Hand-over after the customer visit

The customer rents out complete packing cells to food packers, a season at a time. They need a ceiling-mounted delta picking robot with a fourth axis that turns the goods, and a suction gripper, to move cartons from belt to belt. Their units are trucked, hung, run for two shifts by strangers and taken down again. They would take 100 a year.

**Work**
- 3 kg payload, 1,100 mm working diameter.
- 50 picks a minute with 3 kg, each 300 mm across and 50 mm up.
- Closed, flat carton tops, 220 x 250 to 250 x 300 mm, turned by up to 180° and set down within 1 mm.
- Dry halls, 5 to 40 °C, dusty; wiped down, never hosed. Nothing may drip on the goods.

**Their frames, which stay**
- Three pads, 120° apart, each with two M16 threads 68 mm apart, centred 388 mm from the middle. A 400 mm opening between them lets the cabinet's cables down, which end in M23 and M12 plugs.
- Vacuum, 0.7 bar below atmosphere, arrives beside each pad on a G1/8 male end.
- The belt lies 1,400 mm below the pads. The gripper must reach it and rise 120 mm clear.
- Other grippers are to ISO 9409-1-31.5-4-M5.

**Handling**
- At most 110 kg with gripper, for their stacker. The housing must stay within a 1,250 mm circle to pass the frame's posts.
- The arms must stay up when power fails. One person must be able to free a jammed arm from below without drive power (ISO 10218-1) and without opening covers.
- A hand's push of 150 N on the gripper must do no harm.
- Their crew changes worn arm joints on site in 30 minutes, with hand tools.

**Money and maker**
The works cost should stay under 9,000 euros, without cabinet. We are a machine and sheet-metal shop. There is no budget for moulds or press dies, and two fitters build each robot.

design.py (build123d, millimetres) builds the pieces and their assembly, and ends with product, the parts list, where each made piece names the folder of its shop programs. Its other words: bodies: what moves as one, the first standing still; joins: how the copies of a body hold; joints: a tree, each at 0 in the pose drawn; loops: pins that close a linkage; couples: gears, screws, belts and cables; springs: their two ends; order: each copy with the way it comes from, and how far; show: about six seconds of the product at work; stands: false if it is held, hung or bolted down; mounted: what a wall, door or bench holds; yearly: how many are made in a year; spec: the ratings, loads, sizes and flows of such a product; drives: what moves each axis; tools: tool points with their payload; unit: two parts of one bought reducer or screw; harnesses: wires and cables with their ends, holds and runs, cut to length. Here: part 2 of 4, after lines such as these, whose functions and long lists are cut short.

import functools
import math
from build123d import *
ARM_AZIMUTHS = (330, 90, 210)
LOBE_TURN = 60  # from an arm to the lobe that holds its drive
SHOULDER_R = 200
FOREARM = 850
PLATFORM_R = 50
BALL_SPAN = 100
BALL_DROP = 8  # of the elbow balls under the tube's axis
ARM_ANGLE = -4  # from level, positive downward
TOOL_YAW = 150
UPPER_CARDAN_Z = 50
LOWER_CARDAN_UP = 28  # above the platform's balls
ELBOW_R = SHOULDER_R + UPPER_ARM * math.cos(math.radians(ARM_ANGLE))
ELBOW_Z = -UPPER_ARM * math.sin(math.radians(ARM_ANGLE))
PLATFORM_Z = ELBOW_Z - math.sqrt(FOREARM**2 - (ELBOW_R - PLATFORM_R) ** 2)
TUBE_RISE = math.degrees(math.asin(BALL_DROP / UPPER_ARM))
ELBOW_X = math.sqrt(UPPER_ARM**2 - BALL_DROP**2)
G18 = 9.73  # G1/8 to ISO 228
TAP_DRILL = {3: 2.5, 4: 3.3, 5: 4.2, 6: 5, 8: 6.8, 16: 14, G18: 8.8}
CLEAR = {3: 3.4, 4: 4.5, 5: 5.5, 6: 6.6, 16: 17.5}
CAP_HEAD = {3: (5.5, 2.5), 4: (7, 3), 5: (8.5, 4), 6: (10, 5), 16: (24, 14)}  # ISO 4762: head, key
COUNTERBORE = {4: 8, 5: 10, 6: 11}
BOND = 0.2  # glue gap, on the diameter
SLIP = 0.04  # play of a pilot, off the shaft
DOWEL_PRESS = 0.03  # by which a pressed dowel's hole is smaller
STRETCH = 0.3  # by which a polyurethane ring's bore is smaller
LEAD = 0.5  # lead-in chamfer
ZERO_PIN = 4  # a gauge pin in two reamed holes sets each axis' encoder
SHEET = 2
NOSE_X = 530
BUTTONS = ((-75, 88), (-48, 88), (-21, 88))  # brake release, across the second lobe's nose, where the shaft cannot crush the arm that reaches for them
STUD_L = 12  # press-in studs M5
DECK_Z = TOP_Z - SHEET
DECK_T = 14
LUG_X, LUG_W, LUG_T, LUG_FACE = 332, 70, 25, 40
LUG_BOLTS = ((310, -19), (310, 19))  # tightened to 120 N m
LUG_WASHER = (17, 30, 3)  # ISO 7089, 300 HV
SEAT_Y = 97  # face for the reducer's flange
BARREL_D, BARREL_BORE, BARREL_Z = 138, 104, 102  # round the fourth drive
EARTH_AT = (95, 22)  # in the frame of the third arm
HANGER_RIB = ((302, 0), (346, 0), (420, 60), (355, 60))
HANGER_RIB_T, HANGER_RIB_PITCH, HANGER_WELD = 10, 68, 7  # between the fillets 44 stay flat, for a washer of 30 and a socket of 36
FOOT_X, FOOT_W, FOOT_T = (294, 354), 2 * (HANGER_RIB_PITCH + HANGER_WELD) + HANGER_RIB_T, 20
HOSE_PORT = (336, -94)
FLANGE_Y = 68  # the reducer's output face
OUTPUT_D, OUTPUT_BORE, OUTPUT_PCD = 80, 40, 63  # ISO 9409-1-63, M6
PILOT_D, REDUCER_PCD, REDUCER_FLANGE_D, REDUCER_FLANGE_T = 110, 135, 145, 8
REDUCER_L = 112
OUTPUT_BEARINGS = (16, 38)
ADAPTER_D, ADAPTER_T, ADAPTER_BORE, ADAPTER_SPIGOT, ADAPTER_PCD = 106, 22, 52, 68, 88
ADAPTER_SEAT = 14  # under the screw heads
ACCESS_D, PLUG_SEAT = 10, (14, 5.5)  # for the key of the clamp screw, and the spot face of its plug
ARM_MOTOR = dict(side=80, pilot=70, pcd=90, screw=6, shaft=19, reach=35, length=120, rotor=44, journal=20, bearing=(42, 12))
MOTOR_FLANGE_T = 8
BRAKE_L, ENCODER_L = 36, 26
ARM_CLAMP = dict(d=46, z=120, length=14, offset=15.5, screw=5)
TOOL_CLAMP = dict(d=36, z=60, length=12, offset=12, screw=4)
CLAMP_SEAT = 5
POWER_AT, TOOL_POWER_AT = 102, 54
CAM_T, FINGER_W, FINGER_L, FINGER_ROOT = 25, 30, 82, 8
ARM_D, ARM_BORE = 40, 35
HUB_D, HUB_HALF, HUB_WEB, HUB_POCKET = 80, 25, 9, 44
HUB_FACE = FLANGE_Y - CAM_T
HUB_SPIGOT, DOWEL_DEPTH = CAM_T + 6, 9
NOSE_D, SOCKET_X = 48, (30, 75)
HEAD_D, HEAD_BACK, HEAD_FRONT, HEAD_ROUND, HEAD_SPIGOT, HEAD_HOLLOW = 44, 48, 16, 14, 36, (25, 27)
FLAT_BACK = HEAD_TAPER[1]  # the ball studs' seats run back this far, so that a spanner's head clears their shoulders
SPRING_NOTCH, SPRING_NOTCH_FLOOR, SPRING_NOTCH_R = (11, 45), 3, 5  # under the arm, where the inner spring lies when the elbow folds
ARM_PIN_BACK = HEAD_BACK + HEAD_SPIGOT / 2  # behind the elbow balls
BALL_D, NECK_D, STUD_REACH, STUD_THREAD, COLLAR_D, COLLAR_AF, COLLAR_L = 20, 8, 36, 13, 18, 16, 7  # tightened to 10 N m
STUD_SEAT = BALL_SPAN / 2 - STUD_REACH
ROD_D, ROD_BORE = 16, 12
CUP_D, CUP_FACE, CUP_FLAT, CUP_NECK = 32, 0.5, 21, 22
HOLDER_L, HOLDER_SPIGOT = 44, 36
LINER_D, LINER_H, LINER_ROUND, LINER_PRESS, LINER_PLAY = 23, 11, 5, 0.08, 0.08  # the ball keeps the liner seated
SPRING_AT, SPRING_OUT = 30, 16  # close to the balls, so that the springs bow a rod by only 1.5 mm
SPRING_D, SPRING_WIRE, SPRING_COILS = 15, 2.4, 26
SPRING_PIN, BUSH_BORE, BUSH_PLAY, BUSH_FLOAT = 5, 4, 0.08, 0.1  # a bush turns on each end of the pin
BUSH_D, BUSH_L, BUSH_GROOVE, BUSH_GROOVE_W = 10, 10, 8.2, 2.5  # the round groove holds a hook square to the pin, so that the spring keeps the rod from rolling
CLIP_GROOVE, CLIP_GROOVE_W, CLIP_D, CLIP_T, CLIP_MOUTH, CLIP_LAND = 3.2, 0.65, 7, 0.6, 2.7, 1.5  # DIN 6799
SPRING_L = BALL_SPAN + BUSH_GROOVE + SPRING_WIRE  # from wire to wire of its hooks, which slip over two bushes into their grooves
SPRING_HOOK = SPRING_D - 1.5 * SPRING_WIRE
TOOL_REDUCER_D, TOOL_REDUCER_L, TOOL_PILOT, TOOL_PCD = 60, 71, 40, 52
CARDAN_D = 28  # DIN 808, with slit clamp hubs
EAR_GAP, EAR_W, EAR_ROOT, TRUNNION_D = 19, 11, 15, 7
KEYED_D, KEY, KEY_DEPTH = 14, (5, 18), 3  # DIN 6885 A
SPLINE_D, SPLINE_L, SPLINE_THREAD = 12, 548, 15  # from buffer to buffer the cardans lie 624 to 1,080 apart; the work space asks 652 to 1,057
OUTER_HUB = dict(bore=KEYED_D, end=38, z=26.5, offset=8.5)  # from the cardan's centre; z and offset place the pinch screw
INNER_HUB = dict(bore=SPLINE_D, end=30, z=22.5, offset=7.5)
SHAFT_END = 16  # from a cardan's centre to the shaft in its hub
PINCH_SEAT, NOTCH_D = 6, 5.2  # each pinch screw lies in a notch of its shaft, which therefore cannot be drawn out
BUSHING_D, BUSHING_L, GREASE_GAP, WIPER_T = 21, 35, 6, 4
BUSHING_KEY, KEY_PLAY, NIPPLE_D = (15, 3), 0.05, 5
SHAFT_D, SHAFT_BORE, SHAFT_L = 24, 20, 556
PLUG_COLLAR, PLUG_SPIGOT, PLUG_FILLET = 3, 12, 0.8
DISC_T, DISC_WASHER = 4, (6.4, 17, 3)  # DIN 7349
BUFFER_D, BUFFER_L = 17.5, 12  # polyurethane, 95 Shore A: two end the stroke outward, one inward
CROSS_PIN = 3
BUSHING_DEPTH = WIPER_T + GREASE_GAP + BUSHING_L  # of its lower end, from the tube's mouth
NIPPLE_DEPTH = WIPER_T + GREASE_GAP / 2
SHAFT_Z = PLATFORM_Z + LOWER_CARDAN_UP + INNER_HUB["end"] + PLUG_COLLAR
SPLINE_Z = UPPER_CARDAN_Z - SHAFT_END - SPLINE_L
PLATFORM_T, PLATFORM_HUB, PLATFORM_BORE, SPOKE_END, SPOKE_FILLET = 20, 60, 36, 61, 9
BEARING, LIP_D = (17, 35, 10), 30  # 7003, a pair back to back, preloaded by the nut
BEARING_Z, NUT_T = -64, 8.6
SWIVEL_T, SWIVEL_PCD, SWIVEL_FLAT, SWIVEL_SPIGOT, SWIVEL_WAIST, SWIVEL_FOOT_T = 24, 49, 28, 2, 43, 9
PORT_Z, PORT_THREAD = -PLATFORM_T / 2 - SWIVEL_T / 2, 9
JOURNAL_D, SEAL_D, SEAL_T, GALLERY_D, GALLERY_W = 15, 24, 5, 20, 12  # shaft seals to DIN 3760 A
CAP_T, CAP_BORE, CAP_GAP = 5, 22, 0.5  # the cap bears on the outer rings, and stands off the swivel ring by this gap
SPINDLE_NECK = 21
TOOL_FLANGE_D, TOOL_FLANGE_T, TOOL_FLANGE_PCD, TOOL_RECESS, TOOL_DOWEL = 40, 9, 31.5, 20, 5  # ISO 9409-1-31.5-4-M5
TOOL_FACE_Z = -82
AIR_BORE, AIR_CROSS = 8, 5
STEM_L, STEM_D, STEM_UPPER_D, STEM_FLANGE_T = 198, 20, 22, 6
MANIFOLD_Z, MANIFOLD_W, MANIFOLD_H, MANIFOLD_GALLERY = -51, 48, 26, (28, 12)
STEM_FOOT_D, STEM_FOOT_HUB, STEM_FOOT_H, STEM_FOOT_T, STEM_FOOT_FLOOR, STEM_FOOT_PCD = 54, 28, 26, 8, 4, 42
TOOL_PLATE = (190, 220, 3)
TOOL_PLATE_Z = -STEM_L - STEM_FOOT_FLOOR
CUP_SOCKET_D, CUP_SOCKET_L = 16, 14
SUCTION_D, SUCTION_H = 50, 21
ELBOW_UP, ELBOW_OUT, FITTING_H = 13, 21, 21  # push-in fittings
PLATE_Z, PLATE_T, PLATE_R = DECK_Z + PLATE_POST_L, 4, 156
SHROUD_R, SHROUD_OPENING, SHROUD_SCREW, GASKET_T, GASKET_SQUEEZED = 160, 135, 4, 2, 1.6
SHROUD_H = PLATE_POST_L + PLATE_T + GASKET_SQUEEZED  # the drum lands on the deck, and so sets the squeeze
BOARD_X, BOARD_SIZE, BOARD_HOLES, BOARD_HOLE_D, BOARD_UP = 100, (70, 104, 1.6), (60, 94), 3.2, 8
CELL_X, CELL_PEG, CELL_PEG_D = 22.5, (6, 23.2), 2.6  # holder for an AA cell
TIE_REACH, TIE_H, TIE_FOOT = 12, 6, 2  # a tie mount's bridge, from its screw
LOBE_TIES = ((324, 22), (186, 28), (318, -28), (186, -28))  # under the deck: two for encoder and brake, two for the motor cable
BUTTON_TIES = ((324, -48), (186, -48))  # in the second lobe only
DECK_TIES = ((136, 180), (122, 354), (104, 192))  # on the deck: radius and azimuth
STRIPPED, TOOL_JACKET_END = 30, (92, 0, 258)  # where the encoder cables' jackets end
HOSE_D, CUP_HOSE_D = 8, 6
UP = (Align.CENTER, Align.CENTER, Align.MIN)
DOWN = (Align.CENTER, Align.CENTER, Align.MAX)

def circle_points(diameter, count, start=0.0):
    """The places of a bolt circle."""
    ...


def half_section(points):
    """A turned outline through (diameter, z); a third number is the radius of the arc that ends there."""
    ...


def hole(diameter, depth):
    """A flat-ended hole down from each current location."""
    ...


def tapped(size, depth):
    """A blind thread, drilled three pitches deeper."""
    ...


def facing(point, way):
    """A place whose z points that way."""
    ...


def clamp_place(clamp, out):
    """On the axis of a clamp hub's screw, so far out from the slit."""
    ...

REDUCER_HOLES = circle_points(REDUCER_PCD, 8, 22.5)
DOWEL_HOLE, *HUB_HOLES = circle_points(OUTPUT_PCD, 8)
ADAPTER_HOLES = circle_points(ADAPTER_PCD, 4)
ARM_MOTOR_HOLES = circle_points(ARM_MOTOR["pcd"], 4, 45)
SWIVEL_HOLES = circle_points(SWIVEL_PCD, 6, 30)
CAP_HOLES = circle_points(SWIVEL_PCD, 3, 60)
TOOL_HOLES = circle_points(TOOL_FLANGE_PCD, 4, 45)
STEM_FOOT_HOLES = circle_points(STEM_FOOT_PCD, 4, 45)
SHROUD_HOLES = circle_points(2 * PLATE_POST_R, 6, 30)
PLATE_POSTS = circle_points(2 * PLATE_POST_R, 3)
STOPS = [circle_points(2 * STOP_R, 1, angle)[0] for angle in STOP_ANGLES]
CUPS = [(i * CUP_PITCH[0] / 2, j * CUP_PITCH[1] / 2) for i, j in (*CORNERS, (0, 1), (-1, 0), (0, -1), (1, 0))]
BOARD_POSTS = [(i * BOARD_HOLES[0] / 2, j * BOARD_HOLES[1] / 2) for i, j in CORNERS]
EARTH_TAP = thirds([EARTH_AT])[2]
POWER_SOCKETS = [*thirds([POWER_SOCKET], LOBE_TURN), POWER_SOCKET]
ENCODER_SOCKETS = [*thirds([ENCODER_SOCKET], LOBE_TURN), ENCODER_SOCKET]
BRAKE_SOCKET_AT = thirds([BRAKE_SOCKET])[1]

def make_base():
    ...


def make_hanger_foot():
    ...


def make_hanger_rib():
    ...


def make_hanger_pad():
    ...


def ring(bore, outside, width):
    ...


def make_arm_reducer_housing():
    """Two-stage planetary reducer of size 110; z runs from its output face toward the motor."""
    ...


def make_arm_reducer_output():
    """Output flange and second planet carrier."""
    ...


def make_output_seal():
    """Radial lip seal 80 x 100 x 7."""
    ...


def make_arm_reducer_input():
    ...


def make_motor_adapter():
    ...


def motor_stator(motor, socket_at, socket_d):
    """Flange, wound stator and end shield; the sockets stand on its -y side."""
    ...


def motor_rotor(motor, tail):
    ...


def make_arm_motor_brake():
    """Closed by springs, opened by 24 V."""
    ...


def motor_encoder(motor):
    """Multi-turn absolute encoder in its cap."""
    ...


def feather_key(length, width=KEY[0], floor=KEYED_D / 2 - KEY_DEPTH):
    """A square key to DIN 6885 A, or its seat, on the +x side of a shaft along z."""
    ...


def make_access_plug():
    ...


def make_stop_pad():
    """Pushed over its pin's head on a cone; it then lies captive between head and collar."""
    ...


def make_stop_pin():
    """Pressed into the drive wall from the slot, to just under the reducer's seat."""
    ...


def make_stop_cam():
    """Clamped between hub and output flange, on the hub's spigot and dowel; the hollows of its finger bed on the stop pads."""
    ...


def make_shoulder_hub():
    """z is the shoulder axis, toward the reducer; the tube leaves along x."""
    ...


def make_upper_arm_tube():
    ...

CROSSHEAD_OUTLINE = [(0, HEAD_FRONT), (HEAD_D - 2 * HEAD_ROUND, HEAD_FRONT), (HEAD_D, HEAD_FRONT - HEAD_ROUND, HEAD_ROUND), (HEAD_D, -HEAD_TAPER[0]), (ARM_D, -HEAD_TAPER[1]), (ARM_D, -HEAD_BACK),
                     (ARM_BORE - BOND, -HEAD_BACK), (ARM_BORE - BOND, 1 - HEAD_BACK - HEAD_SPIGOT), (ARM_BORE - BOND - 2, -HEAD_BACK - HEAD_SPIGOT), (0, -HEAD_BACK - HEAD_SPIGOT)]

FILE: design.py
def make_elbow_crosshead():
    """z runs along the arm, x downward; a ball stud seats on each flat."""
    with BuildPart() as head:
        revolve(half_section(CROSSHEAD_OUTLINE), Axis.Z)
        with Locations(facing((0, 0, -HEAD_BACK - HEAD_SPIGOT), (0, 0, -1))):
            hole(*HEAD_HOLLOW)
        with Locations(*[(0, way * (STUD_SEAT + 10), -FLAT_BACK) for way in (-1, 1)]):
            Box(HEAD_D, 20, HEAD_D, align=UP, mode=Mode.SUBTRACT)
        with BuildSketch(Plane.XZ):
            with Locations((SPRING_NOTCH_FLOOR, -SPRING_NOTCH[1])):
                RectangleRounded(HEAD_D, SPRING_NOTCH[1] - SPRING_NOTCH[0], SPRING_NOTCH_R, align=Align.MIN)
        extrude(amount=HEAD_D, both=True, mode=Mode.SUBTRACT)
        with Locations((BALL_DROP, 0, 0)):
            Cylinder(4, HEAD_D, rotation=(90, 0, 0), mode=Mode.SUBTRACT)
        with Locations((0, 0, -ARM_PIN_BACK)):
            Cylinder(2, HEAD_D, rotation=(90, 0, 0), mode=Mode.SUBTRACT)
    return head.part


# ================================================================ ball joints and forearms
NECK_FILLET, NECK_END = 2, -16
NECK_ANGLE = math.asin((NECK_D / 2 + NECK_FILLET) / (BALL_D / 2 + NECK_FILLET))
STUD_HEAD = [(0, BALL_D / 2), (BALL_D, 0, BALL_D / 2), (BALL_D * math.sin(NECK_ANGLE), -BALL_D / 2 * math.cos(NECK_ANGLE), BALL_D / 2),
             (NECK_D, -(BALL_D / 2 + NECK_FILLET) * math.cos(NECK_ANGLE), -NECK_FILLET), (NECK_D, NECK_END), (COLLAR_D, COLLAR_L - STUD_REACH), (COLLAR_D, -STUD_REACH)]
STUD_RELIEF = (6.2, 3)  # a round groove under the collar: diameter, width
RELIEF_R, RELIEF_Z = STUD_RELIEF[1] / 2, -STUD_REACH - STUD_RELIEF[1] / 2
RELIEF_END = RELIEF_Z - math.sqrt(RELIEF_R**2 - (sum(STUD_RELIEF) / 2 - 4) ** 2)
STUD_TAIL = [(sum(STUD_RELIEF), -STUD_REACH), (STUD_RELIEF[0], RELIEF_Z, -RELIEF_R), (8, RELIEF_END, -RELIEF_R),
             (8, 1 - STUD_REACH - STUD_THREAD), (6, -STUD_REACH - STUD_THREAD), (0, -STUD_REACH - STUD_THREAD)]


def make_ball_stud():
    with BuildPart() as stud:
        revolve(half_section(STUD_HEAD + STUD_TAIL), Axis.Z)
        with Locations(*[(0, way * (COLLAR_AF / 2 + 2), -STUD_REACH) for way in (-1, 1)]):
            Box(COLLAR_D, 4, 2 * COLLAR_L, align=UP, mode=Mode.SUBTRACT)  # spanner flats
    return stud.part


HOLDER_END = HOLDER_L + HOLDER_SPIGOT
HOLDER_OUTLINE = [(0, HOLDER_END), (ROD_BORE - BOND - 1, HOLDER_END), (ROD_BORE - BOND, HOLDER_END - LEAD), (ROD_BORE - BOND, HOLDER_L), (ROD_D, HOLDER_L), (ROD_D, CUP_FLAT + 3),
                  (CUP_NECK, math.sqrt(CUP_D**2 - CUP_NECK**2) / 2), (CUP_D, 0, CUP_D / 2), (0, -CUP_D / 2, CUP_D / 2)]


def liner_back(diameter):
    """The liner's outside and its pocket, from the pole to the rim; z counts from the ball's centre."""
    top = CUP_FACE + LINER_H
    return [(0, top), (diameter - 2 * LINER_ROUND, top), (diameter, top - LINER_ROUND, LINER_ROUND), (diameter, CUP_FACE)]


def make_cup_holder():
    """The ball's centre is the origin, the rod runs along z and the cup opens toward -y."""
    pocket = half_section(liner_back(LINER_D) + [(0, CUP_FACE)]).rotate(Axis.X, -90)
    with BuildPart() as holder:
        revolve(half_section(HOLDER_OUTLINE), Axis.Z)
        with BuildSketch(Plane.YZ):
            with Locations((CUP_FACE, CUP_FLAT)):
                RectangleRounded(CUP_D, 2 * CUP_D, LINER_ROUND, align=Align.MAX)
        extrude(amount=CUP_D, both=True, mode=Mode.SUBTRACT)
        revolve(pocket, Axis.Y, mode=Mode.SUBTRACT)
        with Locations(facing((0, CUP_D, 0), (0, 1, 0))):
            hole(5, CUP_D)  # an M5 screw pushes a worn liner out
        with Locations((0, 0, SPRING_AT)):
            Cylinder((SPRING_PIN - DOWEL_PRESS) / 2, CUP_D, rotation=(0, 90, 0), mode=Mode.SUBTRACT)
    return holder.part


LINER_R = (BALL_D + LINER_PLAY + LINER_PRESS) / 2  # as bored: pressing it in closes the seat by the interference, and the play is left
LINER_MOUTH = 2 * math.sqrt(LINER_R**2 - CUP_FACE**2)
LINER_VENT = 6  # takes the wear dust at the pole
LINER_INSIDE = [(LINER_MOUTH, CUP_FACE), (LINER_VENT, math.sqrt(LINER_R**2 - LINER_VENT**2 / 4), -LINER_R), (LINER_VENT, LINER_R + 0.4), (0, LINER_R + 0.4)]


def make_cup_liner():
    with BuildPart() as liner:
        revolve(half_section(liner_back(LINER_D + LINER_PRESS) + LINER_INSIDE), Axis.Z)
    return liner.part


BUSH_OUTSIDE = [(BUSH_D - 1, BUSH_L), (BUSH_D, BUSH_L - LEAD), (BUSH_D, 0)]


def make_hook_bush():
    """It turns with the spring's hook as the forearm skews, so that the wire rubs on nothing."""
    with BuildPart() as bush:
        revolve(half_section([*BUSH_OUTSIDE, (BUSH_BORE, 0), (BUSH_BORE, BUSH_L)]), Axis.Z)
        with BuildSketch(Plane.XZ):
            with Locations((BUSH_GROOVE / 2, BUSH_L / 2)):
                SlotOverall(BUSH_D, BUSH_GROOVE_W, align=(Align.MIN, Align.CENTER))
        revolve(axis=Axis.Z, mode=Mode.SUBTRACT)
    return bush.part


PIN_JOURNAL, PIN_SHOULDER, CLIP_AT = BUSH_BORE - BUSH_PLAY, SPRING_OUT - BUSH_L / 2 - BUSH_FLOAT, SPRING_OUT + BUSH_L / 2 + BUSH_FLOAT
PIN_TIP = CLIP_AT + CLIP_GROOVE_W + CLIP_LAND
PIN_HALF = [(PIN_JOURNAL - 0.6, PIN_TIP), (PIN_JOURNAL, PIN_TIP - 0.3), (PIN_JOURNAL, PIN_SHOULDER), (SPRING_PIN - 0.2, PIN_SHOULDER), (SPRING_PIN, PIN_SHOULDER - LEAD)]


def make_holder_pin():
    """Pressed through the cup holder; each end carries a bush, and a clip behind it."""
    with BuildPart() as pin:
        revolve(half_section([(0, PIN_TIP), *PIN_HALF, (SPRING_PIN, 0), (0, 0)]), Axis.Z)
        with BuildSketch(Plane.XZ):
            with Locations((CLIP_GROOVE / 2, CLIP_AT)):
                Rectangle(SPRING_PIN, CLIP_GROOVE_W, align=Align.MIN)
        revolve(axis=Axis.Z, mode=Mode.SUBTRACT)
        mirror(about=Plane.XY)
    return pin.part


def make_bush_clip():
    with BuildPart() as clip:
        with BuildSketch():
            Circle(CLIP_D / 2)
            Circle(CLIP_GROOVE / 2, mode=Mode.SUBTRACT)
            Rectangle(CLIP_D, CLIP_MOUTH, align=(Align.MIN, Align.CENTER), mode=Mode.SUBTRACT)
        extrude(amount=CLIP_T)
    return clip.part


def make_forearm_spring():
    radius = (SPRING_D - SPRING_WIRE) / 2
    with BuildPart() as spring:
        with BuildLine(Plane.XZ) as hook:
            CenterArc((0, radius), radius, 0, -240)
        with BuildSketch(Plane.XY.offset(radius)):
            with Locations((radius, 0)):
                Circle(SPRING_WIRE / 2)
        sweep(path=hook.line)
        split(bisect_by=Plane.XY)
        with BuildSketch(Plane.XY.offset(SPRING_HOOK)):
            Circle(SPRING_D / 2)
            Circle(SPRING_D / 2 - SPRING_WIRE, mode=Mode.SUBTRACT)
        extrude(amount=SPRING_L / 2 - SPRING_HOOK)
        mirror(about=Plane.XY.offset(SPRING_L / 2))
    return spring.part


# ================================================================ telescopic shaft
def cardan_yoke(hub):
    """The joint's centre is the origin, the hub points along +z and the ears lie on the y axis; the slit runs out between them."""
    with BuildPart() as yoke:
        with BuildSketch(Plane.XZ):
            SlotCenterPoint((0, EAR_ROOT / 2), (0, 0), EAR_W)
            Circle(TRUNNION_D / 2 + 0.03, mode=Mode.SUBTRACT)
            with Locations((0, EAR_ROOT)):
                Rectangle(CARDAN_D + 2, hub["end"] - EAR_ROOT, align=(Align.CENTER, Align.MIN))
        extrude(amount=CARDAN_D, both=True)
        Cylinder(CARDAN_D / 2, 2 * hub["end"], mode=Mode.INTERSECT)
        Box(CARDAN_D, EAR_GAP, 2 * EAR_ROOT, mode=Mode.SUBTRACT)
        Cylinder(hub["bore"] / 2, hub["end"], align=UP, mode=Mode.SUBTRACT)
        chamfer(yoke.faces().sort_by(Axis.Z)[-1].edges(), 1)
        Box(CARDAN_D, 1.5, hub["end"], align=(Align.MIN, Align.CENTER, Align.MIN), mode=Mode.SUBTRACT)
        if hub is OUTER_HUB:
            Box(KEY[0] + SLIP, KEYED_D / 2 + 2.3, hub["end"], align=(Align.CENTER, Align.MIN, Align.MIN), mode=Mode.SUBTRACT)
        with Locations(clamp_place(hub, CARDAN_D / 2)):
            hole(CAP_HEAD[5][0] + 0.5, CARDAN_D / 2 - PINCH_SEAT)
            hole(CLEAR[5], CARDAN_D / 2)
            hole(5, CARDAN_D)
    return yoke.part


def make_cardan_cross():
    with BuildPart() as cross:
        for turn in ((90, 0, 0), (0, 90, 0)):
            Cylinder(TRUNNION_D / 2, CARDAN_D - 1, rotation=turn)
            Cylinder(TRUNNION_D / 2 + 1, EAR_GAP - 0.1, rotation=turn)
        Box(11, 11, 10)
    return cross.part


def make_spline_shaft():
    with BuildPart() as shaft:
        Cylinder((SPLINE_D - SLIP) / 2, SPLINE_L, align=UP)
        chamfer(shaft.edges().filter_by(GeomType.CIRCLE), LEAD)
        with Locations((0, SPLINE_D / 2, 0), (0, -SPLINE_D / 2, 0)):
            Cylinder(1.2, SPLINE_L + SHAFT_END - INNER_HUB["end"], align=UP, mode=Mode.SUBTRACT)  # ball tracks
        with Locations(Rot(180, 0, 0)):
            hole(6, SPLINE_THREAD)
        with Locations((INNER_HUB["offset"], 0, SPLINE_L + SHAFT_END - INNER_HUB["z"])):
            Cylinder(NOTCH_D / 2, SPLINE_D, rotation=(90, 0, 0), mode=Mode.SUBTRACT)
    return shaft.part


def bushing_key(play=0.0):
    """Half in the bushing, half in a slot through the tube's wall."""
    length, width = BUSHING_KEY
    return feather_key(length + play, width + play, SHAFT_D / 2 - width)


def make_spline_bushing():
    keyway = bushing_key(KEY_PLAY)
    with BuildPart() as bushing:
        with BuildSketch():
            Circle(BUSHING_D / 2)
            Circle(SPLINE_D / 2 + 0.03, mode=Mode.SUBTRACT)
            with Locations((0, SPLINE_D / 2), (0, -SPLINE_D / 2)):
                Circle(1.16)  # the rows of balls
        extrude(amount=BUSHING_L)
        with Locations((0, 0, BUSHING_L / 2)):
            add(keyway, mode=Mode.SUBTRACT)
    return bushing.part


BUSHING_SEAT = BUSHING_D + 0.05
SHAFT_KEY_AT = SHAFT_L - BUSHING_DEPTH + BUSHING_L / 2
NIPPLE_AT = SHAFT_L - NIPPLE_DEPTH
VENT_AT, VENT_D = PLUG_SPIGOT + 3, 2
PLUG_PIN_AT = PLUG_SPIGOT / 2


def make_shaft_tube():
    slot = bushing_key(KEY_PLAY)
    with BuildPart() as tube:
        Cylinder(SHAFT_D / 2, SHAFT_L, align=UP)
        with Locations((0, 0, SHAFT_L)):
            hole(SHAFT_BORE, SHAFT_L)
            hole(BUSHING_SEAT, BUSHING_DEPTH)
        with Locations((0, 0, SHAFT_KEY_AT)):
            add(slot, mode=Mode.SUBTRACT)
        with Locations(facing((SHAFT_D / 2, 0, NIPPLE_AT), (1, 0, 0))):
            hole(NIPPLE_D, SHAFT_D / 2)
        with Locations(facing((SHAFT_D / 2, 0, PLUG_PIN_AT), (1, 0, 0))):
            hole(CROSS_PIN, SHAFT_D)
        with Locations(facing((SHAFT_D / 2, 0, VENT_AT), (1, 0, 0))):
            hole(VENT_D, SHAFT_D / 2)
    return tube.part


PLUG_CARDAN_Z = -PLUG_COLLAR - INNER_HUB["end"]
PLUG_TIP, PLUG_NOTCH = PLUG_CARDAN_Z + SHAFT_END, (INNER_HUB["offset"], 0, PLUG_CARDAN_Z + INNER_HUB["z"])
PLUG_OUTLINE = [(0, PLUG_SPIGOT), (SHAFT_BORE - BOND - 1, PLUG_SPIGOT), (SHAFT_BORE - BOND, PLUG_SPIGOT - LEAD), (SHAFT_BORE - BOND, 0), (SHAFT_D, 0), (SHAFT_D, -PLUG_COLLAR),
                (SPLINE_D - SLIP + 2 * PLUG_FILLET, -PLUG_COLLAR), (SPLINE_D - SLIP, -PLUG_COLLAR - PLUG_FILLET, -PLUG_FILLET),
                (SPLINE_D - SLIP, PLUG_TIP + LEAD), (SPLINE_D - 1, PLUG_TIP), (0, PLUG_TIP)]


def make_shaft_plug():
    """Bonded into the tube; pin and notch bring the two inner yokes into one plane."""
    with BuildPart() as plug:
        revolve(half_section(PLUG_OUTLINE), Axis.Z)
        with Locations((0, 0, PLUG_PIN_AT)):
            Cylinder(CROSS_PIN / 2, SHAFT_D, rotation=(0, 90, 0), mode=Mode.SUBTRACT)
        with Locations(PLUG_NOTCH):
            Cylinder(NOTCH_D / 2, SPLINE_D, rotation=(90, 0, 0), mode=Mode.SUBTRACT)
    return plug.part


DISC_D, DISC_BORE, DISC_AF = SHAFT_BORE - 0.3, SPLINE_D - 0.12, 18
DISC_OUTSIDE = [(DISC_D - 1, DISC_T), (DISC_D, DISC_T - LEAD), (DISC_D, 0)]


def make_guide_disc():
    """On the spline's tip, between a steel washer and the buffers; the air passes its flats."""
    with BuildPart() as disc:
        revolve(half_section([*DISC_OUTSIDE, (DISC_BORE, 0), (DISC_BORE, DISC_T)]), Axis.Z)
        Box(DISC_AF, DISC_AF, DISC_T, align=UP, mode=Mode.INTERSECT)
    return disc.part


BUFFER_BORE = SPLINE_D - STRETCH


def make_shaft_buffer():
    return ring(BUFFER_BORE, BUFFER_D, BUFFER_L)


def make_shaft_wiper():
    outside, inside = BUSHING_D + 0.6, BUSHING_D - 2.6
    lip = [(SPLINE_D + 2, WIPER_T), (SPLINE_D - 0.4, 1), (SPLINE_D + 1.5, 0.4), (SPLINE_D + 3.5, 2.8)]
    with BuildPart() as wiper:
        revolve(half_section([(outside, 0), (outside, WIPER_T), *lip, (inside, 2.8), (inside, 0)]), Axis.Z)
    return wiper.part


def make_grease_nipple():
    with BuildPart() as nipple:
        revolve(half_section([(2, -4), (NIPPLE_D - 0.4, -4), (NIPPLE_D + 0.05, -3), (NIPPLE_D + 0.05, 0), (NIPPLE_D + 1, 0), (NIPPLE_D + 1, 0.8), (3, 0.8), (2, 0)]), Axis.Z)
    return nipple.part


# ================================================================ platform
def platform_plan():
    with BuildSketch() as plan:
        Circle(PLATFORM_HUB / 2)
        with PolarLocations(SPOKE_END / 2, 3):
            Rectangle(SPOKE_END, 2 * STUD_SEAT)
        corners = plan.vertices().sort_by_distance((0, 0, 0))
        fillet(corners[:6], SPOKE_FILLET)
        fillet(plan.vertices().sort_by_distance((0, 0, 0))[-6:], 3)
    return plan.sketch


SWIVEL_THREAD, SWIVEL_SINK = 11, 4.5


def make_platform():
    """The lower cardan's hub turns in its bore."""
    with BuildPart() as platform:
        extrude(platform_plan(), amount=PLATFORM_T / 2, both=True)
        with Locations(Pos(0, 0, -PLATFORM_T / 2) * Rot(180, 0, 0)):
            hole(PLATFORM_BORE, PLATFORM_T)
            Cone(PLATFORM_BORE / 2, PLATFORM_BORE / 2 + LEAD, LEAD, align=DOWN, mode=Mode.SUBTRACT)
        with Locations(*[(x, y, PLATFORM_T / 2) for x, y in SWIVEL_HOLES]):
            hole(CLEAR[4], PLATFORM_T)
            hole(COUNTERBORE[4], SWIVEL_SINK)
        with PolarLocations(PLATFORM_R, 3):
            Cylinder(4, 2 * STUD_SEAT, rotation=(90, 0, 0), mode=Mode.SUBTRACT)
    return platform.part


NUT_Z = BEARING_Z + 2 * BEARING[2]
SWIVEL_FACE = -PLATFORM_T / 2
SWIVEL_TOP, SWIVEL_END = SWIVEL_FACE + SWIVEL_SPIGOT, BEARING_Z - SWIVEL_SPIGOT
WAIST_Z = (SWIVEL_FACE - SWIVEL_T, SWIVEL_END + SWIVEL_FOOT_T)
GALLERY_Z = (PORT_Z + GALLERY_W / 2, PORT_Z - GALLERY_W / 2)
SEAL_Z = (GALLERY_Z[0] + SEAL_T, GALLERY_Z[1] - SEAL_T)  # the seals' open faces
SWIVEL_OUTSIDE = [(PLATFORM_BORE - 1, SWIVEL_TOP), (PLATFORM_BORE - SLIP, SWIVEL_TOP - LEAD), (PLATFORM_BORE - SLIP, SWIVEL_FACE), (PLATFORM_HUB, SWIVEL_FACE),
                  (PLATFORM_HUB, WAIST_Z[0]), (SWIVEL_WAIST, WAIST_Z[0]), (SWIVEL_WAIST, WAIST_Z[1]), (PLATFORM_HUB, WAIST_Z[1]),
                  (PLATFORM_HUB, SWIVEL_END + LEAD), (PLATFORM_HUB - 1, SWIVEL_END)]
SWIVEL_UPPER_BORE = [(LIP_D, SWIVEL_TOP), (LIP_D, SEAL_Z[0]), (SEAL_D + 1, SEAL_Z[0]), (SEAL_D, SEAL_Z[0] - LEAD), (SEAL_D, GALLERY_Z[0]), (GALLERY_D, GALLERY_Z[0])]
SWIVEL_LOWER_BORE = [(BEARING[1] + 1, SWIVEL_END), (BEARING[1], SWIVEL_END + LEAD), (BEARING[1], NUT_Z), (LIP_D, NUT_Z),
                     (LIP_D, SEAL_Z[1]), (SEAL_D + 1, SEAL_Z[1]), (SEAL_D, SEAL_Z[1] + LEAD), (SEAL_D, GALLERY_Z[1]), (GALLERY_D, GALLERY_Z[1])]


def make_swivel_ring():
    """Bearing housing and vacuum feed in one: three ports open into a gallery between two shaft seals.
    With the cap off, the spindle draws out downward with its bearings on."""
    with BuildPart() as swivel:
        revolve(half_section(SWIVEL_OUTSIDE + SWIVEL_LOWER_BORE + SWIVEL_UPPER_BORE[::-1]), Axis.Z)
        with PolarLocations(SWIVEL_FLAT, 3):
            with Locations(Pos(0, 0, PORT_Z) * Rot(0, 90, 0)):
                Box(SWIVEL_T, PLATFORM_HUB, 5, align=UP, mode=Mode.SUBTRACT)
                hole(G18, PORT_THREAD)
                hole(TAP_DRILL[G18], SWIVEL_FLAT - 5)
        with Locations(*[(x, y, SWIVEL_FACE) for x, y in SWIVEL_HOLES]):
            tapped(4, SWIVEL_THREAD)
        with Locations(*[(x, y, WAIST_Z[1]) for x, y in CAP_HOLES]):
            hole(4, SWIVEL_FOOT_T)
    return swivel.part


def make_swivel_seal():
    """Packed with grease; its back is toward the gallery, so that the outside air presses the lip on."""
    lip = [(JOURNAL_D + 3, 1.2), (JOURNAL_D + 1.6, SEAL_T - 0.6), (JOURNAL_D - 0.5, SEAL_T - 1.6), (JOURNAL_D + 1.4, 0)]
    with BuildPart() as seal:
        revolve(half_section([(SEAL_D + 0.4, 0), (SEAL_D + 0.4, SEAL_T), (SEAL_D - 2, SEAL_T), (SEAL_D - 2, 1.2), *lip]), Axis.Z)
    return seal.part


CAP_FACE = SWIVEL_END - CAP_GAP
CAP_Z = CAP_FACE - CAP_T
CAP_OUTSIDE = [(BEARING[1] - 1, BEARING_Z), (BEARING[1] - SLIP, BEARING_Z - LEAD), (BEARING[1] - SLIP, CAP_FACE), (PLATFORM_HUB, CAP_FACE), (PLATFORM_HUB, CAP_Z)]
CAP_INSIDE = [(LIP_D, BEARING_Z), (LIP_D, BEARING_Z - 1), (CAP_BORE, BEARING_Z - 1), (CAP_BORE, CAP_Z)]


def make_bearing_cap():
    """At the fourth axis' zero the gauge pin passes up through the tool flange into it."""
    with BuildPart() as cap:
        revolve(half_section(CAP_OUTSIDE + CAP_INSIDE[::-1]), Axis.Z)
        with Locations(*[(x, y, CAP_FACE) for x, y in CAP_HOLES]):
            hole(CLEAR[4], CAP_T)
        with Locations((TOOL_FLANGE_PCD / 2, 0, BEARING_Z)):
            hole(ZERO_PIN, BEARING_Z - CAP_Z)
    return cap.part


STUB_Z, SPINDLE_KEY_Z, SPINDLE_TOP = (LOWER_CARDAN_UP - down for down in (OUTER_HUB["end"], OUTER_HUB["z"], SHAFT_END))
SPINDLE_SEAT = BEARING[0] + 0.01  # k5
THREAD_TOP, FLANGE_BACK = SEAL_Z[1] - 0.2, TOOL_FACE_Z + TOOL_FLANGE_T
SEAL_TRACKS = [(JOURNAL_D, STUB_Z - 1.5), (JOURNAL_D, GALLERY_Z[0]), (JOURNAL_D - 1, GALLERY_Z[0] - 2),
               (JOURNAL_D - 1, GALLERY_Z[1] + 2), (JOURNAL_D, GALLERY_Z[1]), (JOURNAL_D, THREAD_TOP)]  # hard and ground; relieved, so that a lip passes clear of the cross hole
SPINDLE_OUTSIDE = [(0, SPINDLE_TOP), (KEYED_D - 1, SPINDLE_TOP), (KEYED_D - SLIP, SPINDLE_TOP - LEAD), (KEYED_D - SLIP, STUB_Z), *SEAL_TRACKS,
                   (BEARING[0], THREAD_TOP - 1), (BEARING[0], NUT_Z - 1), (SPINDLE_SEAT, NUT_Z - 2), (SPINDLE_SEAT, BEARING_Z), (SPINDLE_NECK, BEARING_Z),
                   (SPINDLE_NECK, FLANGE_BACK + 1), (SPINDLE_NECK + 2, FLANGE_BACK, -1), (TOOL_FLANGE_D - 1, FLANGE_BACK), (TOOL_FLANGE_D, FLANGE_BACK - LEAD),
                   (TOOL_FLANGE_D, TOOL_FACE_Z + LEAD), (TOOL_FLANGE_D - 1, TOOL_FACE_Z)]
RECESS_DEPTH = 4
SPINDLE_INSIDE = [(TOOL_RECESS + 1, TOOL_FACE_Z), (TOOL_RECESS, TOOL_FACE_Z + LEAD), (TOOL_RECESS, TOOL_FACE_Z + RECESS_DEPTH), (AIR_BORE, TOOL_FACE_Z + RECESS_DEPTH),
                  (AIR_BORE, PORT_Z + 4), (0, PORT_Z + 4)]


def make_spindle():
    seat = feather_key(KEY[1])
    with BuildPart() as spindle:
        revolve(half_section(SPINDLE_OUTSIDE + SPINDLE_INSIDE), Axis.Z)
        with Locations((0, 0, PORT_Z)):
            Cylinder(AIR_CROSS / 2, JOURNAL_D, rotation=(0, 90, 0), mode=Mode.SUBTRACT)
        with Locations((0, 0, SPINDLE_KEY_Z)):
            add(seat, mode=Mode.SUBTRACT)
            with Locations((0, OUTER_HUB["offset"])):
                Cylinder(NOTCH_D / 2, KEYED_D, rotation=(0, 90, 0), mode=Mode.SUBTRACT)
        with Locations((0, 0, TOOL_FACE_Z + TOOL_FLANGE_T)):
            with Locations(*TOOL_HOLES):
                hole(5, TOOL_FLANGE_T)
            with Locations((TOOL_FLANGE_PCD / 2, 0)):
                hole(TOOL_DOWEL, TOOL_FLANGE_T)
            with Locations((-TOOL_FLANGE_PCD / 2, 0)):
                hole(ZERO_PIN, TOOL_FLANGE_T)
    return spindle.part


def make_spindle_nut():
    """GUK M17 x 1: the polyamide ring in its collar locks it on the thread."""
    with BuildPart() as nut:
        revolve(half_section([(17, 0), (22.5, 0), (28, 1.5), (28, 5.5), (23.5, 5.5), (23.5, NUT_T - 1), (21.5, NUT_T), (17, NUT_T)]), Axis.Z)
        with PolarLocations(14, 4):
            Box(4, 4, 12, mode=Mode.SUBTRACT)
    return nut.part


# ================================================================ suction tool
STEM_FIT = STEM_D - 0.06
STEM_PILOT = RECESS_DEPTH - 0.1
STEM_OUTSIDE = [(TOOL_RECESS - 1, STEM_PILOT), (TOOL_RECESS - SLIP, STEM_PILOT - LEAD), (TOOL_RECESS - SLIP, 0), (TOOL_FLANGE_D + 2, 0), (TOOL_FLANGE_D + 2, -STEM_FLANGE_T),
                (STEM_UPPER_D, -STEM_FLANGE_T), (STEM_UPPER_D, MANIFOLD_Z + MANIFOLD_H / 2), (STEM_FIT, MANIFOLD_Z + MANIFOLD_H / 2), (STEM_FIT, 1 - STEM_L), (STEM_FIT - 2, -STEM_L), (0, -STEM_L)]
STEM_INSIDE = [(15.2, STEM_PILOT), (15.2, STEM_PILOT - 1.5), (AIR_BORE, STEM_PILOT - 1.5), (AIR_BORE, MANIFOLD_Z - 2), (0, MANIFOLD_Z - 2)]  # O-ring gland and air passage
STEM_PORT_Z, STEM_PORTS = MANIFOLD_Z + 1, circle_points(STEM_D, 4, 45)[:2]  # two cross holes, in line with the manifold's ports


def make_tool_stem():
    with BuildPart() as stem:
        revolve(half_section(STEM_OUTSIDE + STEM_INSIDE[::-1]), Axis.Z)
        with Locations(*[facing((x, y, STEM_PORT_Z), (x, y, 0)) for x, y in STEM_PORTS]):
            hole(AIR_CROSS, STEM_D)
        with Locations((0, 0, TOOL_PLATE_Z + STEM_PIN_UP)):
            Cylinder(CROSS_PIN / 2, STEM_D, rotation=(90, 0, 0), mode=Mode.SUBTRACT)
        with Locations(*TOOL_HOLES):
            hole(CLEAR[5], STEM_FLANGE_T)
        with Locations((TOOL_FLANGE_PCD / 2, 0)):
            hole(TOOL_DOWEL - DOWEL_PRESS, STEM_FLANGE_T)
        with Locations((-TOOL_FLANGE_PCD / 2, 0)):
            hole(CLEAR[ZERO_PIN], STEM_FLANGE_T)
    return stem.part


def make_tool_manifold():
    """A gallery round the stem joins its eight ports."""
    with BuildPart() as manifold:
        with BuildSketch():
            Rectangle(MANIFOLD_W, MANIFOLD_W)
            Rectangle(MANIFOLD_W, MANIFOLD_W, rotation=45, mode=Mode.INTERSECT)
            Circle(STEM_D / 2, mode=Mode.SUBTRACT)
        extrude(amount=MANIFOLD_H / 2, both=True)
        with Locations((0, 0, MANIFOLD_H / 2)):
            Cone(STEM_D / 2, STEM_D / 2 + LEAD, LEAD, align=DOWN, mode=Mode.SUBTRACT)
        Cylinder(MANIFOLD_GALLERY[0] / 2, MANIFOLD_GALLERY[1], mode=Mode.SUBTRACT)
        with Locations(*[facing((x, y, 0), (x, y, 0)) for x, y in circle_points(MANIFOLD_W, 8)]):
            hole(G18, 11.5)
    return manifold.part


STEM_FOOT_OUTSIDE = [(STEM_FOOT_HUB - 2, STEM_FOOT_H), (STEM_FOOT_HUB, STEM_FOOT_H - 1), (STEM_FOOT_HUB, STEM_FOOT_T + 2), (STEM_FOOT_HUB + 4, STEM_FOOT_T, -2),
                     (STEM_FOOT_D - 2, STEM_FOOT_T), (STEM_FOOT_D, STEM_FOOT_T - 1), (STEM_FOOT_D, 0)]
STEM_FOOT_INSIDE = [(STEM_D + 1, STEM_FOOT_H), (STEM_D, STEM_FOOT_H - LEAD), (STEM_D, STEM_FOOT_FLOOR), (14, STEM_FOOT_FLOOR), (14, 0)]
STEM_PIN_UP = 17  # above the plate


def make_stem_foot():
    with BuildPart() as foot:
        revolve(half_section(STEM_FOOT_OUTSIDE + STEM_FOOT_INSIDE[::-1]), Axis.Z)
        with Locations((0, 0, STEM_PIN_UP)):
            Cylinder(CROSS_PIN / 2, STEM_FOOT_D, rotation=(90, 0, 0), mode=Mode.SUBTRACT)
        with Locations(*[(x, y, STEM_FOOT_T) for x, y in STEM_FOOT_HOLES]):
            hole(5, STEM_FOOT_T)
    return foot.part


def make_tool_plate():
    with BuildPart() as plate:
        with BuildSketch():
            RectangleRounded(*TOOL_PLATE[:2], 12)
            with Locations(*CUPS):
                Circle(5, mode=Mode.SUBTRACT)
            with Locations(*STEM_FOOT_HOLES):
                Circle(CLEAR[5] / 2, mode=Mode.SUBTRACT)
        extrude(amount=TOOL_PLATE[2])
    return plate.part


def make_cup_socket():
    """Clamps a suction cup to the plate and takes its hose fitting."""
    with BuildPart() as socket:
        with BuildSketch():
            RegularPolygon(CUP_SOCKET_D / 2, 6, major_radius=False)
            Circle(G18 / 2, mode=Mode.SUBTRACT)
        extrude(amount=CUP_SOCKET_L)
    return socket.part


SUCTION_SPIGOT = [(8, -5), (8, -8.5), (9.7, -8.5), (8, -11.3), (8, -12)]  # its barb keeps the cup on


def make_suction_nipple():
    with BuildPart() as nipple:
        with BuildSketch():
            RegularPolygon(7, 6, major_radius=False)
        extrude(amount=-5)
        Cylinder(G18 / 2, 7.5, align=UP)
        revolve(half_section([(0, -5), *SUCTION_SPIGOT, (0, -12)]), Axis.Z)
        Cylinder(2, 30, mode=Mode.SUBTRACT)
    return nipple.part


def make_suction_cup():
    outside = [(SUCTION_D, -SUCTION_H), (SUCTION_D, 0.75 - SUCTION_H), (37, -14.5), (14, -10.6), (14, -5)]
    with BuildPart() as cup:
        revolve(half_section([*outside, *SUCTION_SPIGOT[:-1], (8, -16.6), (33, -16.6)]), Axis.Z)
    return cup.part


def make_straight_fitting(hose=HOSE_D):
    """Push-in fitting G1/8 for a hose of that diameter."""
    with BuildPart() as fitting:
        with BuildSketch():
            RegularPolygon(7, 6, major_radius=False)
        extrude(amount=5)
        revolve(half_section([(0, -6), (G18 - 1, -6), (G18, -5.5), (G18, 0), (13.6, 0), (13.6, FITTING_H - 3), (10, FITTING_H - 3), (10, FITTING_H - 1.5), (13, FITTING_H - 1.5), (13, FITTING_H), (0, FITTING_H)]), Axis.Z)
        with Locations((0, 0, FITTING_H)):
            hole(hose + 0.2, 1)
            hole(0.7 * hose, FITTING_H + 6)
    return fitting.part


def make_elbow_fitting():
    """Push-in elbow G1/8 for a 6 mm hose, which enters from +x."""
    with BuildPart() as fitting:
        with BuildSketch():
            RegularPolygon(6.5, 6, major_radius=False)
        extrude(amount=5)
        Cylinder(G18 / 2, 6, align=DOWN)
        Cylinder(6.2, ELBOW_UP + 7, align=UP)
        fillet(fitting.faces().sort_by(Axis.Z)[-1].edges(), 1)
        with Locations(facing((ELBOW_OUT, 0, ELBOW_UP), (1, 0, 0))):
            Cylinder(5.8, ELBOW_OUT, align=DOWN)
            hole(6.2, 16)
            hole(4, ELBOW_OUT)
        with Locations((0, 0, ELBOW_UP + 2.5)):
            hole(4.5, ELBOW_UP + 9)
    return fitting.part

# ================================================================ connector housing
def connector_plate_plan():
    with BuildSketch() as plan:
        Circle(PLATE_R)
        with Locations(*POWER_SOCKETS):
            Circle(25.2 / 2, mode=Mode.SUBTRACT)
        with Locations(*ENCODER_SOCKETS, BRAKE_SOCKET_AT):
            Circle(16.2 / 2, mode=Mode.SUBTRACT)
        with Locations(EARTH_TAP):
            Circle(5 / 2, mode=Mode.SUBTRACT)  # for the earth stud
        with Locations(*PLATE_POSTS):
            Circle(CLEAR[5] / 2, mode=Mode.SUBTRACT)
    return plan.sketch


def make_connector_plate():
    with BuildPart() as plate:
        extrude(connector_plate_plan(), amount=PLATE_T)
        with Locations(*[(x, y, PLATE_T) for x, y in SHROUD_HOLES]):
            hole(SHROUD_SCREW, PLATE_T)
    return plate.part


def shroud_ring(radius, thickness):
    with BuildPart() as part:
        with BuildSketch():
            Circle(radius)
            Circle(SHROUD_OPENING, mode=Mode.SUBTRACT)
            with Locations(*SHROUD_HOLES):
                Circle(CLEAR[SHROUD_SCREW] / 2, mode=Mode.SUBTRACT)
            with Locations(*PLATE_POSTS):
                Circle(5.5, mode=Mode.SUBTRACT)  # round the heads of the plate's screws
        extrude(amount=thickness)
    return part.part


def make_shroud_ring():
    return shroud_ring(SHROUD_R, SHEET)


def make_shroud_gasket():
    return shroud_ring(PLATE_R, GASKET_T)


def make_shroud_drum():
    return ring(2 * (SHROUD_R - SHEET), 2 * SHROUD_R, SHROUD_H)


def make_brake_board():
    with BuildPart() as board:
        with BuildSketch():
            Rectangle(*BOARD_SIZE[:2])
            with Locations(*BOARD_POSTS):
                Circle(BOARD_HOLE_D / 2, mode=Mode.SUBTRACT)
            with Locations(*[(CELL_X + way * CELL_PEG[0], way * CELL_PEG[1]) for way in (-1, 1)]):
                Circle(CELL_PEG_D / 2, mode=Mode.SUBTRACT)
        extrude(amount=BOARD_SIZE[2])
    return board.part


def make_earth_lock_washer():
    """Its teeth bite through the base's paint."""
    with BuildPart() as washer:
        with BuildSketch():
            Circle(5)
            Circle(5.3 / 2, mode=Mode.SUBTRACT)
            with PolarLocations(5, 8):
                Rectangle(2.4, 1.4, mode=Mode.SUBTRACT)
        extrude(amount=1)
    return washer.part


def make_tie_mount():
    with BuildPart() as mount:
        with BuildSketch():
            SlotCenterPoint((TIE_REACH / 2, 0), (0, 0), 10)
            Circle(CLEAR[5] / 2, mode=Mode.SUBTRACT)
        extrude(amount=TIE_FOOT)
        with Locations((TIE_REACH, 0)):
            Box(11, 6, TIE_H, align=UP)
            Box(6, 10, TIE_H - 2, align=UP, mode=Mode.SUBTRACT)
    return mount.part


def standoff(thread, across, length):
    """Hexagon spacer, with a stud below and a tapped hole above, each two diameters long."""
    with BuildPart() as spacer:
        with BuildSketch():
            RegularPolygon(across / 2, 6, major_radius=False)
        extrude(amount=length)
        Cylinder(thread / 2, 2 * thread, align=DOWN)
        with Locations((0, 0, length)):
            hole(thread, 2 * thread)
    return spacer.part


SOCKET_TAIL = 15
M23_POWER = dict(thread=25, flange=30, barrel=23, height=24, pins=circle_points(12, 6))
M12_8 = dict(thread=16, flange=20, barrel=15, height=12, pins=[*circle_points(5.5, 7), (0, 0)])
M12_5 = {**M12_8, "pins": [*circle_points(5, 4), (0, 0)]}


def panel_socket(thread, flange, barrel, height, pins):
    """A round socket that a nut holds in the plate; its solder cups lie at the end of its tail."""
    with BuildPart() as socket:
        Cylinder(thread / 2, SOCKET_TAIL, align=DOWN)
        Cylinder(flange / 2, 4, align=UP)
        Cylinder(barrel / 2, height, align=UP)
        with Locations((0, 0, height)):
            hole(barrel - 4, 9)
            with Locations(*pins):
                Cylinder(barrel / 28, 9, align=DOWN)
    return socket.part


def panel_nut(thread, across):
    with BuildPart() as nut:
        with BuildSketch():
            RegularPolygon(across / 2, 6, major_radius=False)
            Circle(thread / 2, mode=Mode.SUBTRACT)
        extrude(amount=-3)
    return nut.part


BUTTON_DEPTH, BUTTON_PINS = 33, 8


def make_brake_button():
    with BuildPart() as button:
        revolve(half_section([(0, 2.3), (12, 2.3), (12, 2), (16.4, 2), (18, 1.2), (18, 0), (16, 0), (16, -15), (14, -15), (14, -26), (0, -26)]), Axis.Z)
        with Locations(*[(way * BUTTON_PINS / 2, 0, -BUTTON_DEPTH) for way in (-1, 1)]):
            Box(0.5, 2.8, 7, align=UP)
    return button.part


# ================================================================ standard parts
def hexagon(across, z):
    with BuildSketch(Plane.XY.offset(z)) as section:
        RegularPolygon(across / 2, 6, major_radius=False)
    return section.sketch


def shank(d, length):
    tip = min(0.12 * d, 0.6)
    return [(d, 0), (d, tip - length), (d - 2 * tip, -length), (0, -length)]


@functools.cache
def cap_screw(d, length):
    head, key = CAP_HEAD[d]
    with BuildPart() as screw:
        revolve(half_section([(0, d), (head - 0.18 * d, d), (head, 0.9 * d), (head, 0), *shank(d, length)]), Axis.Z)
        extrude(hexagon(key, d), amount=-0.55 * d, mode=Mode.SUBTRACT)
    return screw.part


@functools.cache
def button_screw(d, length):
    with BuildPart() as screw:
        revolve(half_section([(0, 0.55 * d), (0.76 * d, 0.55 * d), (1.9 * d, 0.08 * d, d), (1.9 * d, 0), *shank(d, length)]), Axis.Z)
        extrude(hexagon(0.6 * d, 0.55 * d), amount=-0.35 * d, mode=Mode.SUBTRACT)
    return screw.part


def make_press_stud():
    with BuildPart() as stud:
        Cylinder(5 / 2, STUD_L, align=UP)
        chamfer(stud.edges().sort_by(Axis.Z)[-1], 0.6)
    return stud.part


def make_earth_nut():
    with BuildPart() as nut:
        revolve(half_section([(5, 0), (8, 0), (9.3, 0.5), (9.3, 4.2), (8, 4.7), (5, 4.7)]), Axis.Z)
        extrude(hexagon(8, 0), amount=4.7, mode=Mode.INTERSECT)
    return nut.part


@functools.cache
def dowel(d, length):
    with BuildPart() as pin:
        Cylinder(d / 2, length, align=UP)
        chamfer(pin.edges().filter_by(GeomType.CIRCLE), d / 10)
    return pin.part


@functools.cache
def spring_pin(d, length):
    return ring(0.6 * d, d + 0.04, length)


@functools.cache
def o_ring(bore, cord):
    with BuildPart() as part:
        Torus((bore + cord) / 2, cord / 2)
    return part.part


# ================================================================ where the pieces stand
FLIP = Rot(180, 0, 0)
TO_X = Rot(0, 90, 0)  # z along x
TO_Y = Rot(-90, 0, 0)  # z along y
SIDES = (-1, 1)
HEAD_Z = SUCTION_H + TOOL_PLATE[2] - TOOL_PLATE_Z - TOOL_FACE_Z - PLATFORM_Z  # the cups' lips lie at z = 0
HEAD = Pos(0, 0, HEAD_Z)
ARMS = [HEAD * Rot(0, 0, azimuth) for azimuth in ARM_AZIMUTHS]
BASE = ARMS[0]
LOBES = [arm * Rot(0, 0, LOBE_TURN) for arm in ARMS]
HANGERS = [arm * Pos(0, 0, DECK_Z) for arm in ARMS]
REDUCERS = [arm * Pos(SHOULDER_R, FLANGE_Y, 0) * TO_Y for arm in ARMS]
ADAPTERS = [reducer * Pos(0, 0, REDUCER_L) for reducer in REDUCERS]
MOTORS = [adapter * Pos(0, 0, ADAPTER_T) for adapter in ADAPTERS]
SWUNG = [arm * Pos(SHOULDER_R, 0, 0) * Rot(0, ARM_ANGLE - TUBE_RISE, 0) for arm in ARMS]
HUBS = [swung * TO_Y for swung in SWUNG]
MOUNT = BASE * Pos(0, 0, BARREL_Z)
TOOL_REDUCER = MOUNT * Rot(0, 0, 90)
TOOL_MOTOR_AT = TOOL_REDUCER * Pos(0, 0, TOOL_REDUCER_L)
PLATE = BASE * Pos(0, 0, PLATE_Z + PLATE_T)
TIE_MOUNTS = [*[lobe * Pos(x, y, DECK_Z - DECK_T) * Rot(0, 180, 0) for lobe in LOBES for x, y in LOBE_TIES],
              *[LOBES[1] * Pos(x, y, DECK_Z - DECK_T) * Rot(0, 180, 0) for x, y in BUTTON_TIES],
              *[HEAD * Rot(0, 0, azimuth) * Pos(radius, 0, DECK_Z) * Rot(0, 0, 90) for radius, azimuth in DECK_TIES]]
UNDER_DECK = len(TIE_MOUNTS) - len(DECK_TIES)
BUTTON_PLACES = [LOBES[1] * Pos(NOSE_X, y, z) * TO_X for y, z in BUTTONS]
EARTH_FACES = [ARMS[2] * Pos(*EARTH_AT, DECK_Z), ARMS[2] * Pos(*EARTH_AT, PLATE_Z) * Rot(0, 180, 0)]
JACKET_ENDS = [*[PLATE * Pos(x, y, -SOCKET_TAIL - STRIPPED) for x, y in ENCODER_SOCKETS[:3]], BASE * Pos(*TOOL_JACKET_END) * TO_X]
BOARD = ARMS[1] * Pos(BOARD_X, 0, DECK_Z + BOARD_UP)
PLATFORM = BASE * Pos(0, 0, PLATFORM_Z)
SHAFT = HEAD * Rot(0, 0, TOOL_YAW)
TUBE = SHAFT * Pos(0, 0, SHAFT_Z)
SPLINE = SHAFT * Pos(0, 0, SPLINE_Z)
SPINDLE = SHAFT * Pos(0, 0, PLATFORM_Z)
CARDANS = [SHAFT * Pos(0, 0, UPPER_CARDAN_Z) * Rot(0, 0, -90), SPINDLE * Pos(0, 0, LOWER_CARDAN_UP) * Rot(0, 0, 90) * FLIP]
INNER_YOKES = [cardan * Rot(0, 0, 90) * FLIP for cardan in CARDANS]
PINCH_SCREWS = [yoke * clamp_place(hub, PINCH_SEAT) for yokes, hub in ((CARDANS, OUTER_HUB), (INNER_YOKES, INNER_HUB)) for yoke in yokes]
TOOL = SPINDLE * Pos(0, 0, TOOL_FACE_Z)
GRIPPER = TOOL * Pos(0, 0, TOOL_PLATE_Z)
MANIFOLD = TOOL * Pos(0, 0, MANIFOLD_Z) * Rot(0, 0, 45)
MANIFOLD_PORTS = [MANIFOLD * Rot(0, 0, turn) * Pos(MANIFOLD_W / 2, 0, 0) * TO_X for turn in (0, 90, 180, 270, 45, 135, 225, 315)]  # in the order of the cups
CUP_PORTS = [GRIPPER * Pos(x, y, CUP_SOCKET_L) for x, y in CUPS]
HANGER_PORTS = [hanger * Pos(*HOSE_PORT, 0) * FLIP for hanger in HANGERS]
SWIVEL_PORTS = [arm * Pos(SWIVEL_FLAT, 0, PLATFORM_Z + PORT_Z) * TO_X for arm in ARMS]
ROD_WAY = Vector(PLATFORM_R - ELBOW_R, 0, PLATFORM_Z - ELBOW_Z).normalized()
RODS = [arm * Plane((ELBOW_R, side * BALL_SPAN / 2, ELBOW_Z), x_dir=Vector(0, side, 0).cross(ROD_WAY), z_dir=ROD_WAY).location for arm in ARMS for side in SIDES]
HOLDERS = [rod * end for rod in RODS for end in (Pos(0, 0, 0), Pos(0, 0, FOREARM) * Rot(0, 180, 0))]
PIN_ENDS = [holder * Pos(0, 0, SPRING_AT) * Rot(0, 0, turn) * TO_X for holder in HOLDERS for turn in (0, 180)]
SPRINGS = [rod * Pos(way * SPRING_OUT, (SPRING_L - BALL_SPAN) / 2, z) * Rot(90, 0, 90) for rod in RODS[::2] for z in (SPRING_AT, FOREARM - SPRING_AT) for way in SIDES]
STUDS = [arm * Pos(x, side * BALL_SPAN / 2, z) * Rot(-90 * side, 0, 0) for x, z in ((ELBOW_R, ELBOW_Z), (PLATFORM_R, PLATFORM_Z)) for arm in ARMS for side in SIDES]


def copies(piece, frames, points=((0, 0),), z=0, turn=Rot(0, 0, 0)):
    """The piece at each point of each frame."""
    frames = frames if isinstance(frames, list) else [frames]
    return [frame * Pos(x, y, z) * turn * piece for frame in frames for x, y in points]


if __name__ == "__main__":
    assembly = Compound(children=[
        BASE * make_base(),  # Base-1
        *copies(make_hanger_foot(), HANGERS),  # Hanger foot
        *copies(make_hanger_rib(), HANGERS, [(0, k * HANGER_RIB_PITCH + HANGER_RIB_T / 2) for k in (-1, 0, 1)], FOOT_T, Rot(90, 0, 0)),  # Hanger rib
        *copies(make_hanger_pad(), HANGERS, z=FOOT_T + HANGER_RIB[2][1]),  # Hanger pad
        *copies(ring(*LUG_WASHER), HANGERS, LUG_BOLTS, -LUG_T, FLIP),  # Hanger washer
        *copies(cap_screw(16, 45), HANGERS, LUG_BOLTS, -LUG_T - LUG_WASHER[2], FLIP),  # Hanger bolt
        *copies(make_arm_reducer_housing(), REDUCERS),  # Arm reducer housing
        *copies(make_arm_reducer_output(), HUBS, z=FLANGE_Y),  # Arm reducer output
        *copies(make_arm_reducer_input(), REDUCERS),  # Arm reducer input
        *copies(ring(OUTPUT_D + 0.06, 100, 10), [r * Pos(0, 0, z) for r in REDUCERS for z in OUTPUT_BEARINGS]),  # Output bearing
        *copies(make_output_seal(), REDUCERS, z=8),  # Output seal
        *copies(make_motor_adapter(), ADAPTERS),  # Motor adapter
        *copies(cap_screw(5, 25), ADAPTERS, ADAPTER_HOLES, ADAPTER_SEAT),  # Adapter screw
        *copies(o_ring(70, 2), MOTORS, z=-0.8),  # Adapter O-ring
        *copies(motor_stator(ARM_MOTOR, POWER_AT, 19), MOTORS),  # Arm motor stator
        *copies(motor_rotor(ARM_MOTOR, BRAKE_L + 14), MOTORS),  # Arm motor rotor
        *copies(ring(ARM_MOTOR["journal"] + 0.06, *ARM_MOTOR["bearing"]), [m * Pos(0, 0, z) for m in MOTORS for z in (2, ARM_MOTOR["length"] - ARM_MOTOR["bearing"][1])]),  # Arm motor bearing
        *copies(make_arm_motor_brake(), MOTORS, z=ARM_MOTOR["length"]),  # Arm motor brake
        *copies(motor_encoder(ARM_MOTOR), MOTORS, z=ARM_MOTOR["length"] + BRAKE_L),  # Arm motor encoder
        *copies(cap_screw(6, 20), MOTORS, ARM_MOTOR_HOLES, MOTOR_FLANGE_T),  # Arm motor screw
        *copies(cap_screw(5, 16), REDUCERS, turn=clamp_place(ARM_CLAMP, CLAMP_SEAT)),  # Arm clamp screw
        *copies(make_access_plug(), [*[r * clamp_place(ARM_CLAMP, ADAPTER_D / 2 - PLUG_SEAT[1]) for r in REDUCERS], TOOL_REDUCER * clamp_place(TOOL_CLAMP, TOOL_REDUCER_D / 2 + 1)]),  # Access plug
        *copies(cap_screw(5, 20), REDUCERS, REDUCER_HOLES, SEAT_Y - FLANGE_Y + REDUCER_FLANGE_T),  # Reducer screw
        *copies(make_stop_pin(), REDUCERS, [(x, -z) for x, z in STOPS], -CAM_T),  # Stop pin
        *copies(make_stop_pad(), REDUCERS, [(x, -z) for x, z in STOPS], -CAM_T),  # Stop pad
        *copies(make_stop_cam(), HUBS, z=HUB_FACE),  # Stop cam
        *copies(make_shoulder_hub(), HUBS),  # Shoulder hub
        *copies(dowel(6, 40), HUBS, [DOWEL_HOLE], HUB_FACE - DOWEL_DEPTH),  # Hub dowel
        *copies(cap_screw(6, 45), HUBS, HUB_HOLES, HUB_FACE - HUB_WEB, FLIP),  # Hub screw
        *copies(make_upper_arm_tube(), SWUNG, [(SOCKET_X[0], 0)], turn=TO_X),  # Upper arm tube
        *copies(make_elbow_crosshead(), SWUNG, [(ELBOW_X, 0)], turn=TO_X),  # Elbow crosshead
        *copies(spring_pin(4, ARM_D), SWUNG, [(ELBOW_X - ARM_PIN_BACK, -ARM_D / 2)], turn=TO_Y),  # Crosshead pin
        *copies(make_ball_stud(), STUDS),  # Ball stud
        *copies(ring(ROD_BORE, ROD_D, FOREARM - 2 * HOLDER_L), RODS, z=HOLDER_L),  # Forearm tube
        *copies(make_cup_holder(), HOLDERS),  # Cup holder
        *copies(make_cup_liner(), HOLDERS, turn=TO_Y),  # Cup liner
        *copies(make_holder_pin(), PIN_ENDS[::2]),  # Holder pin
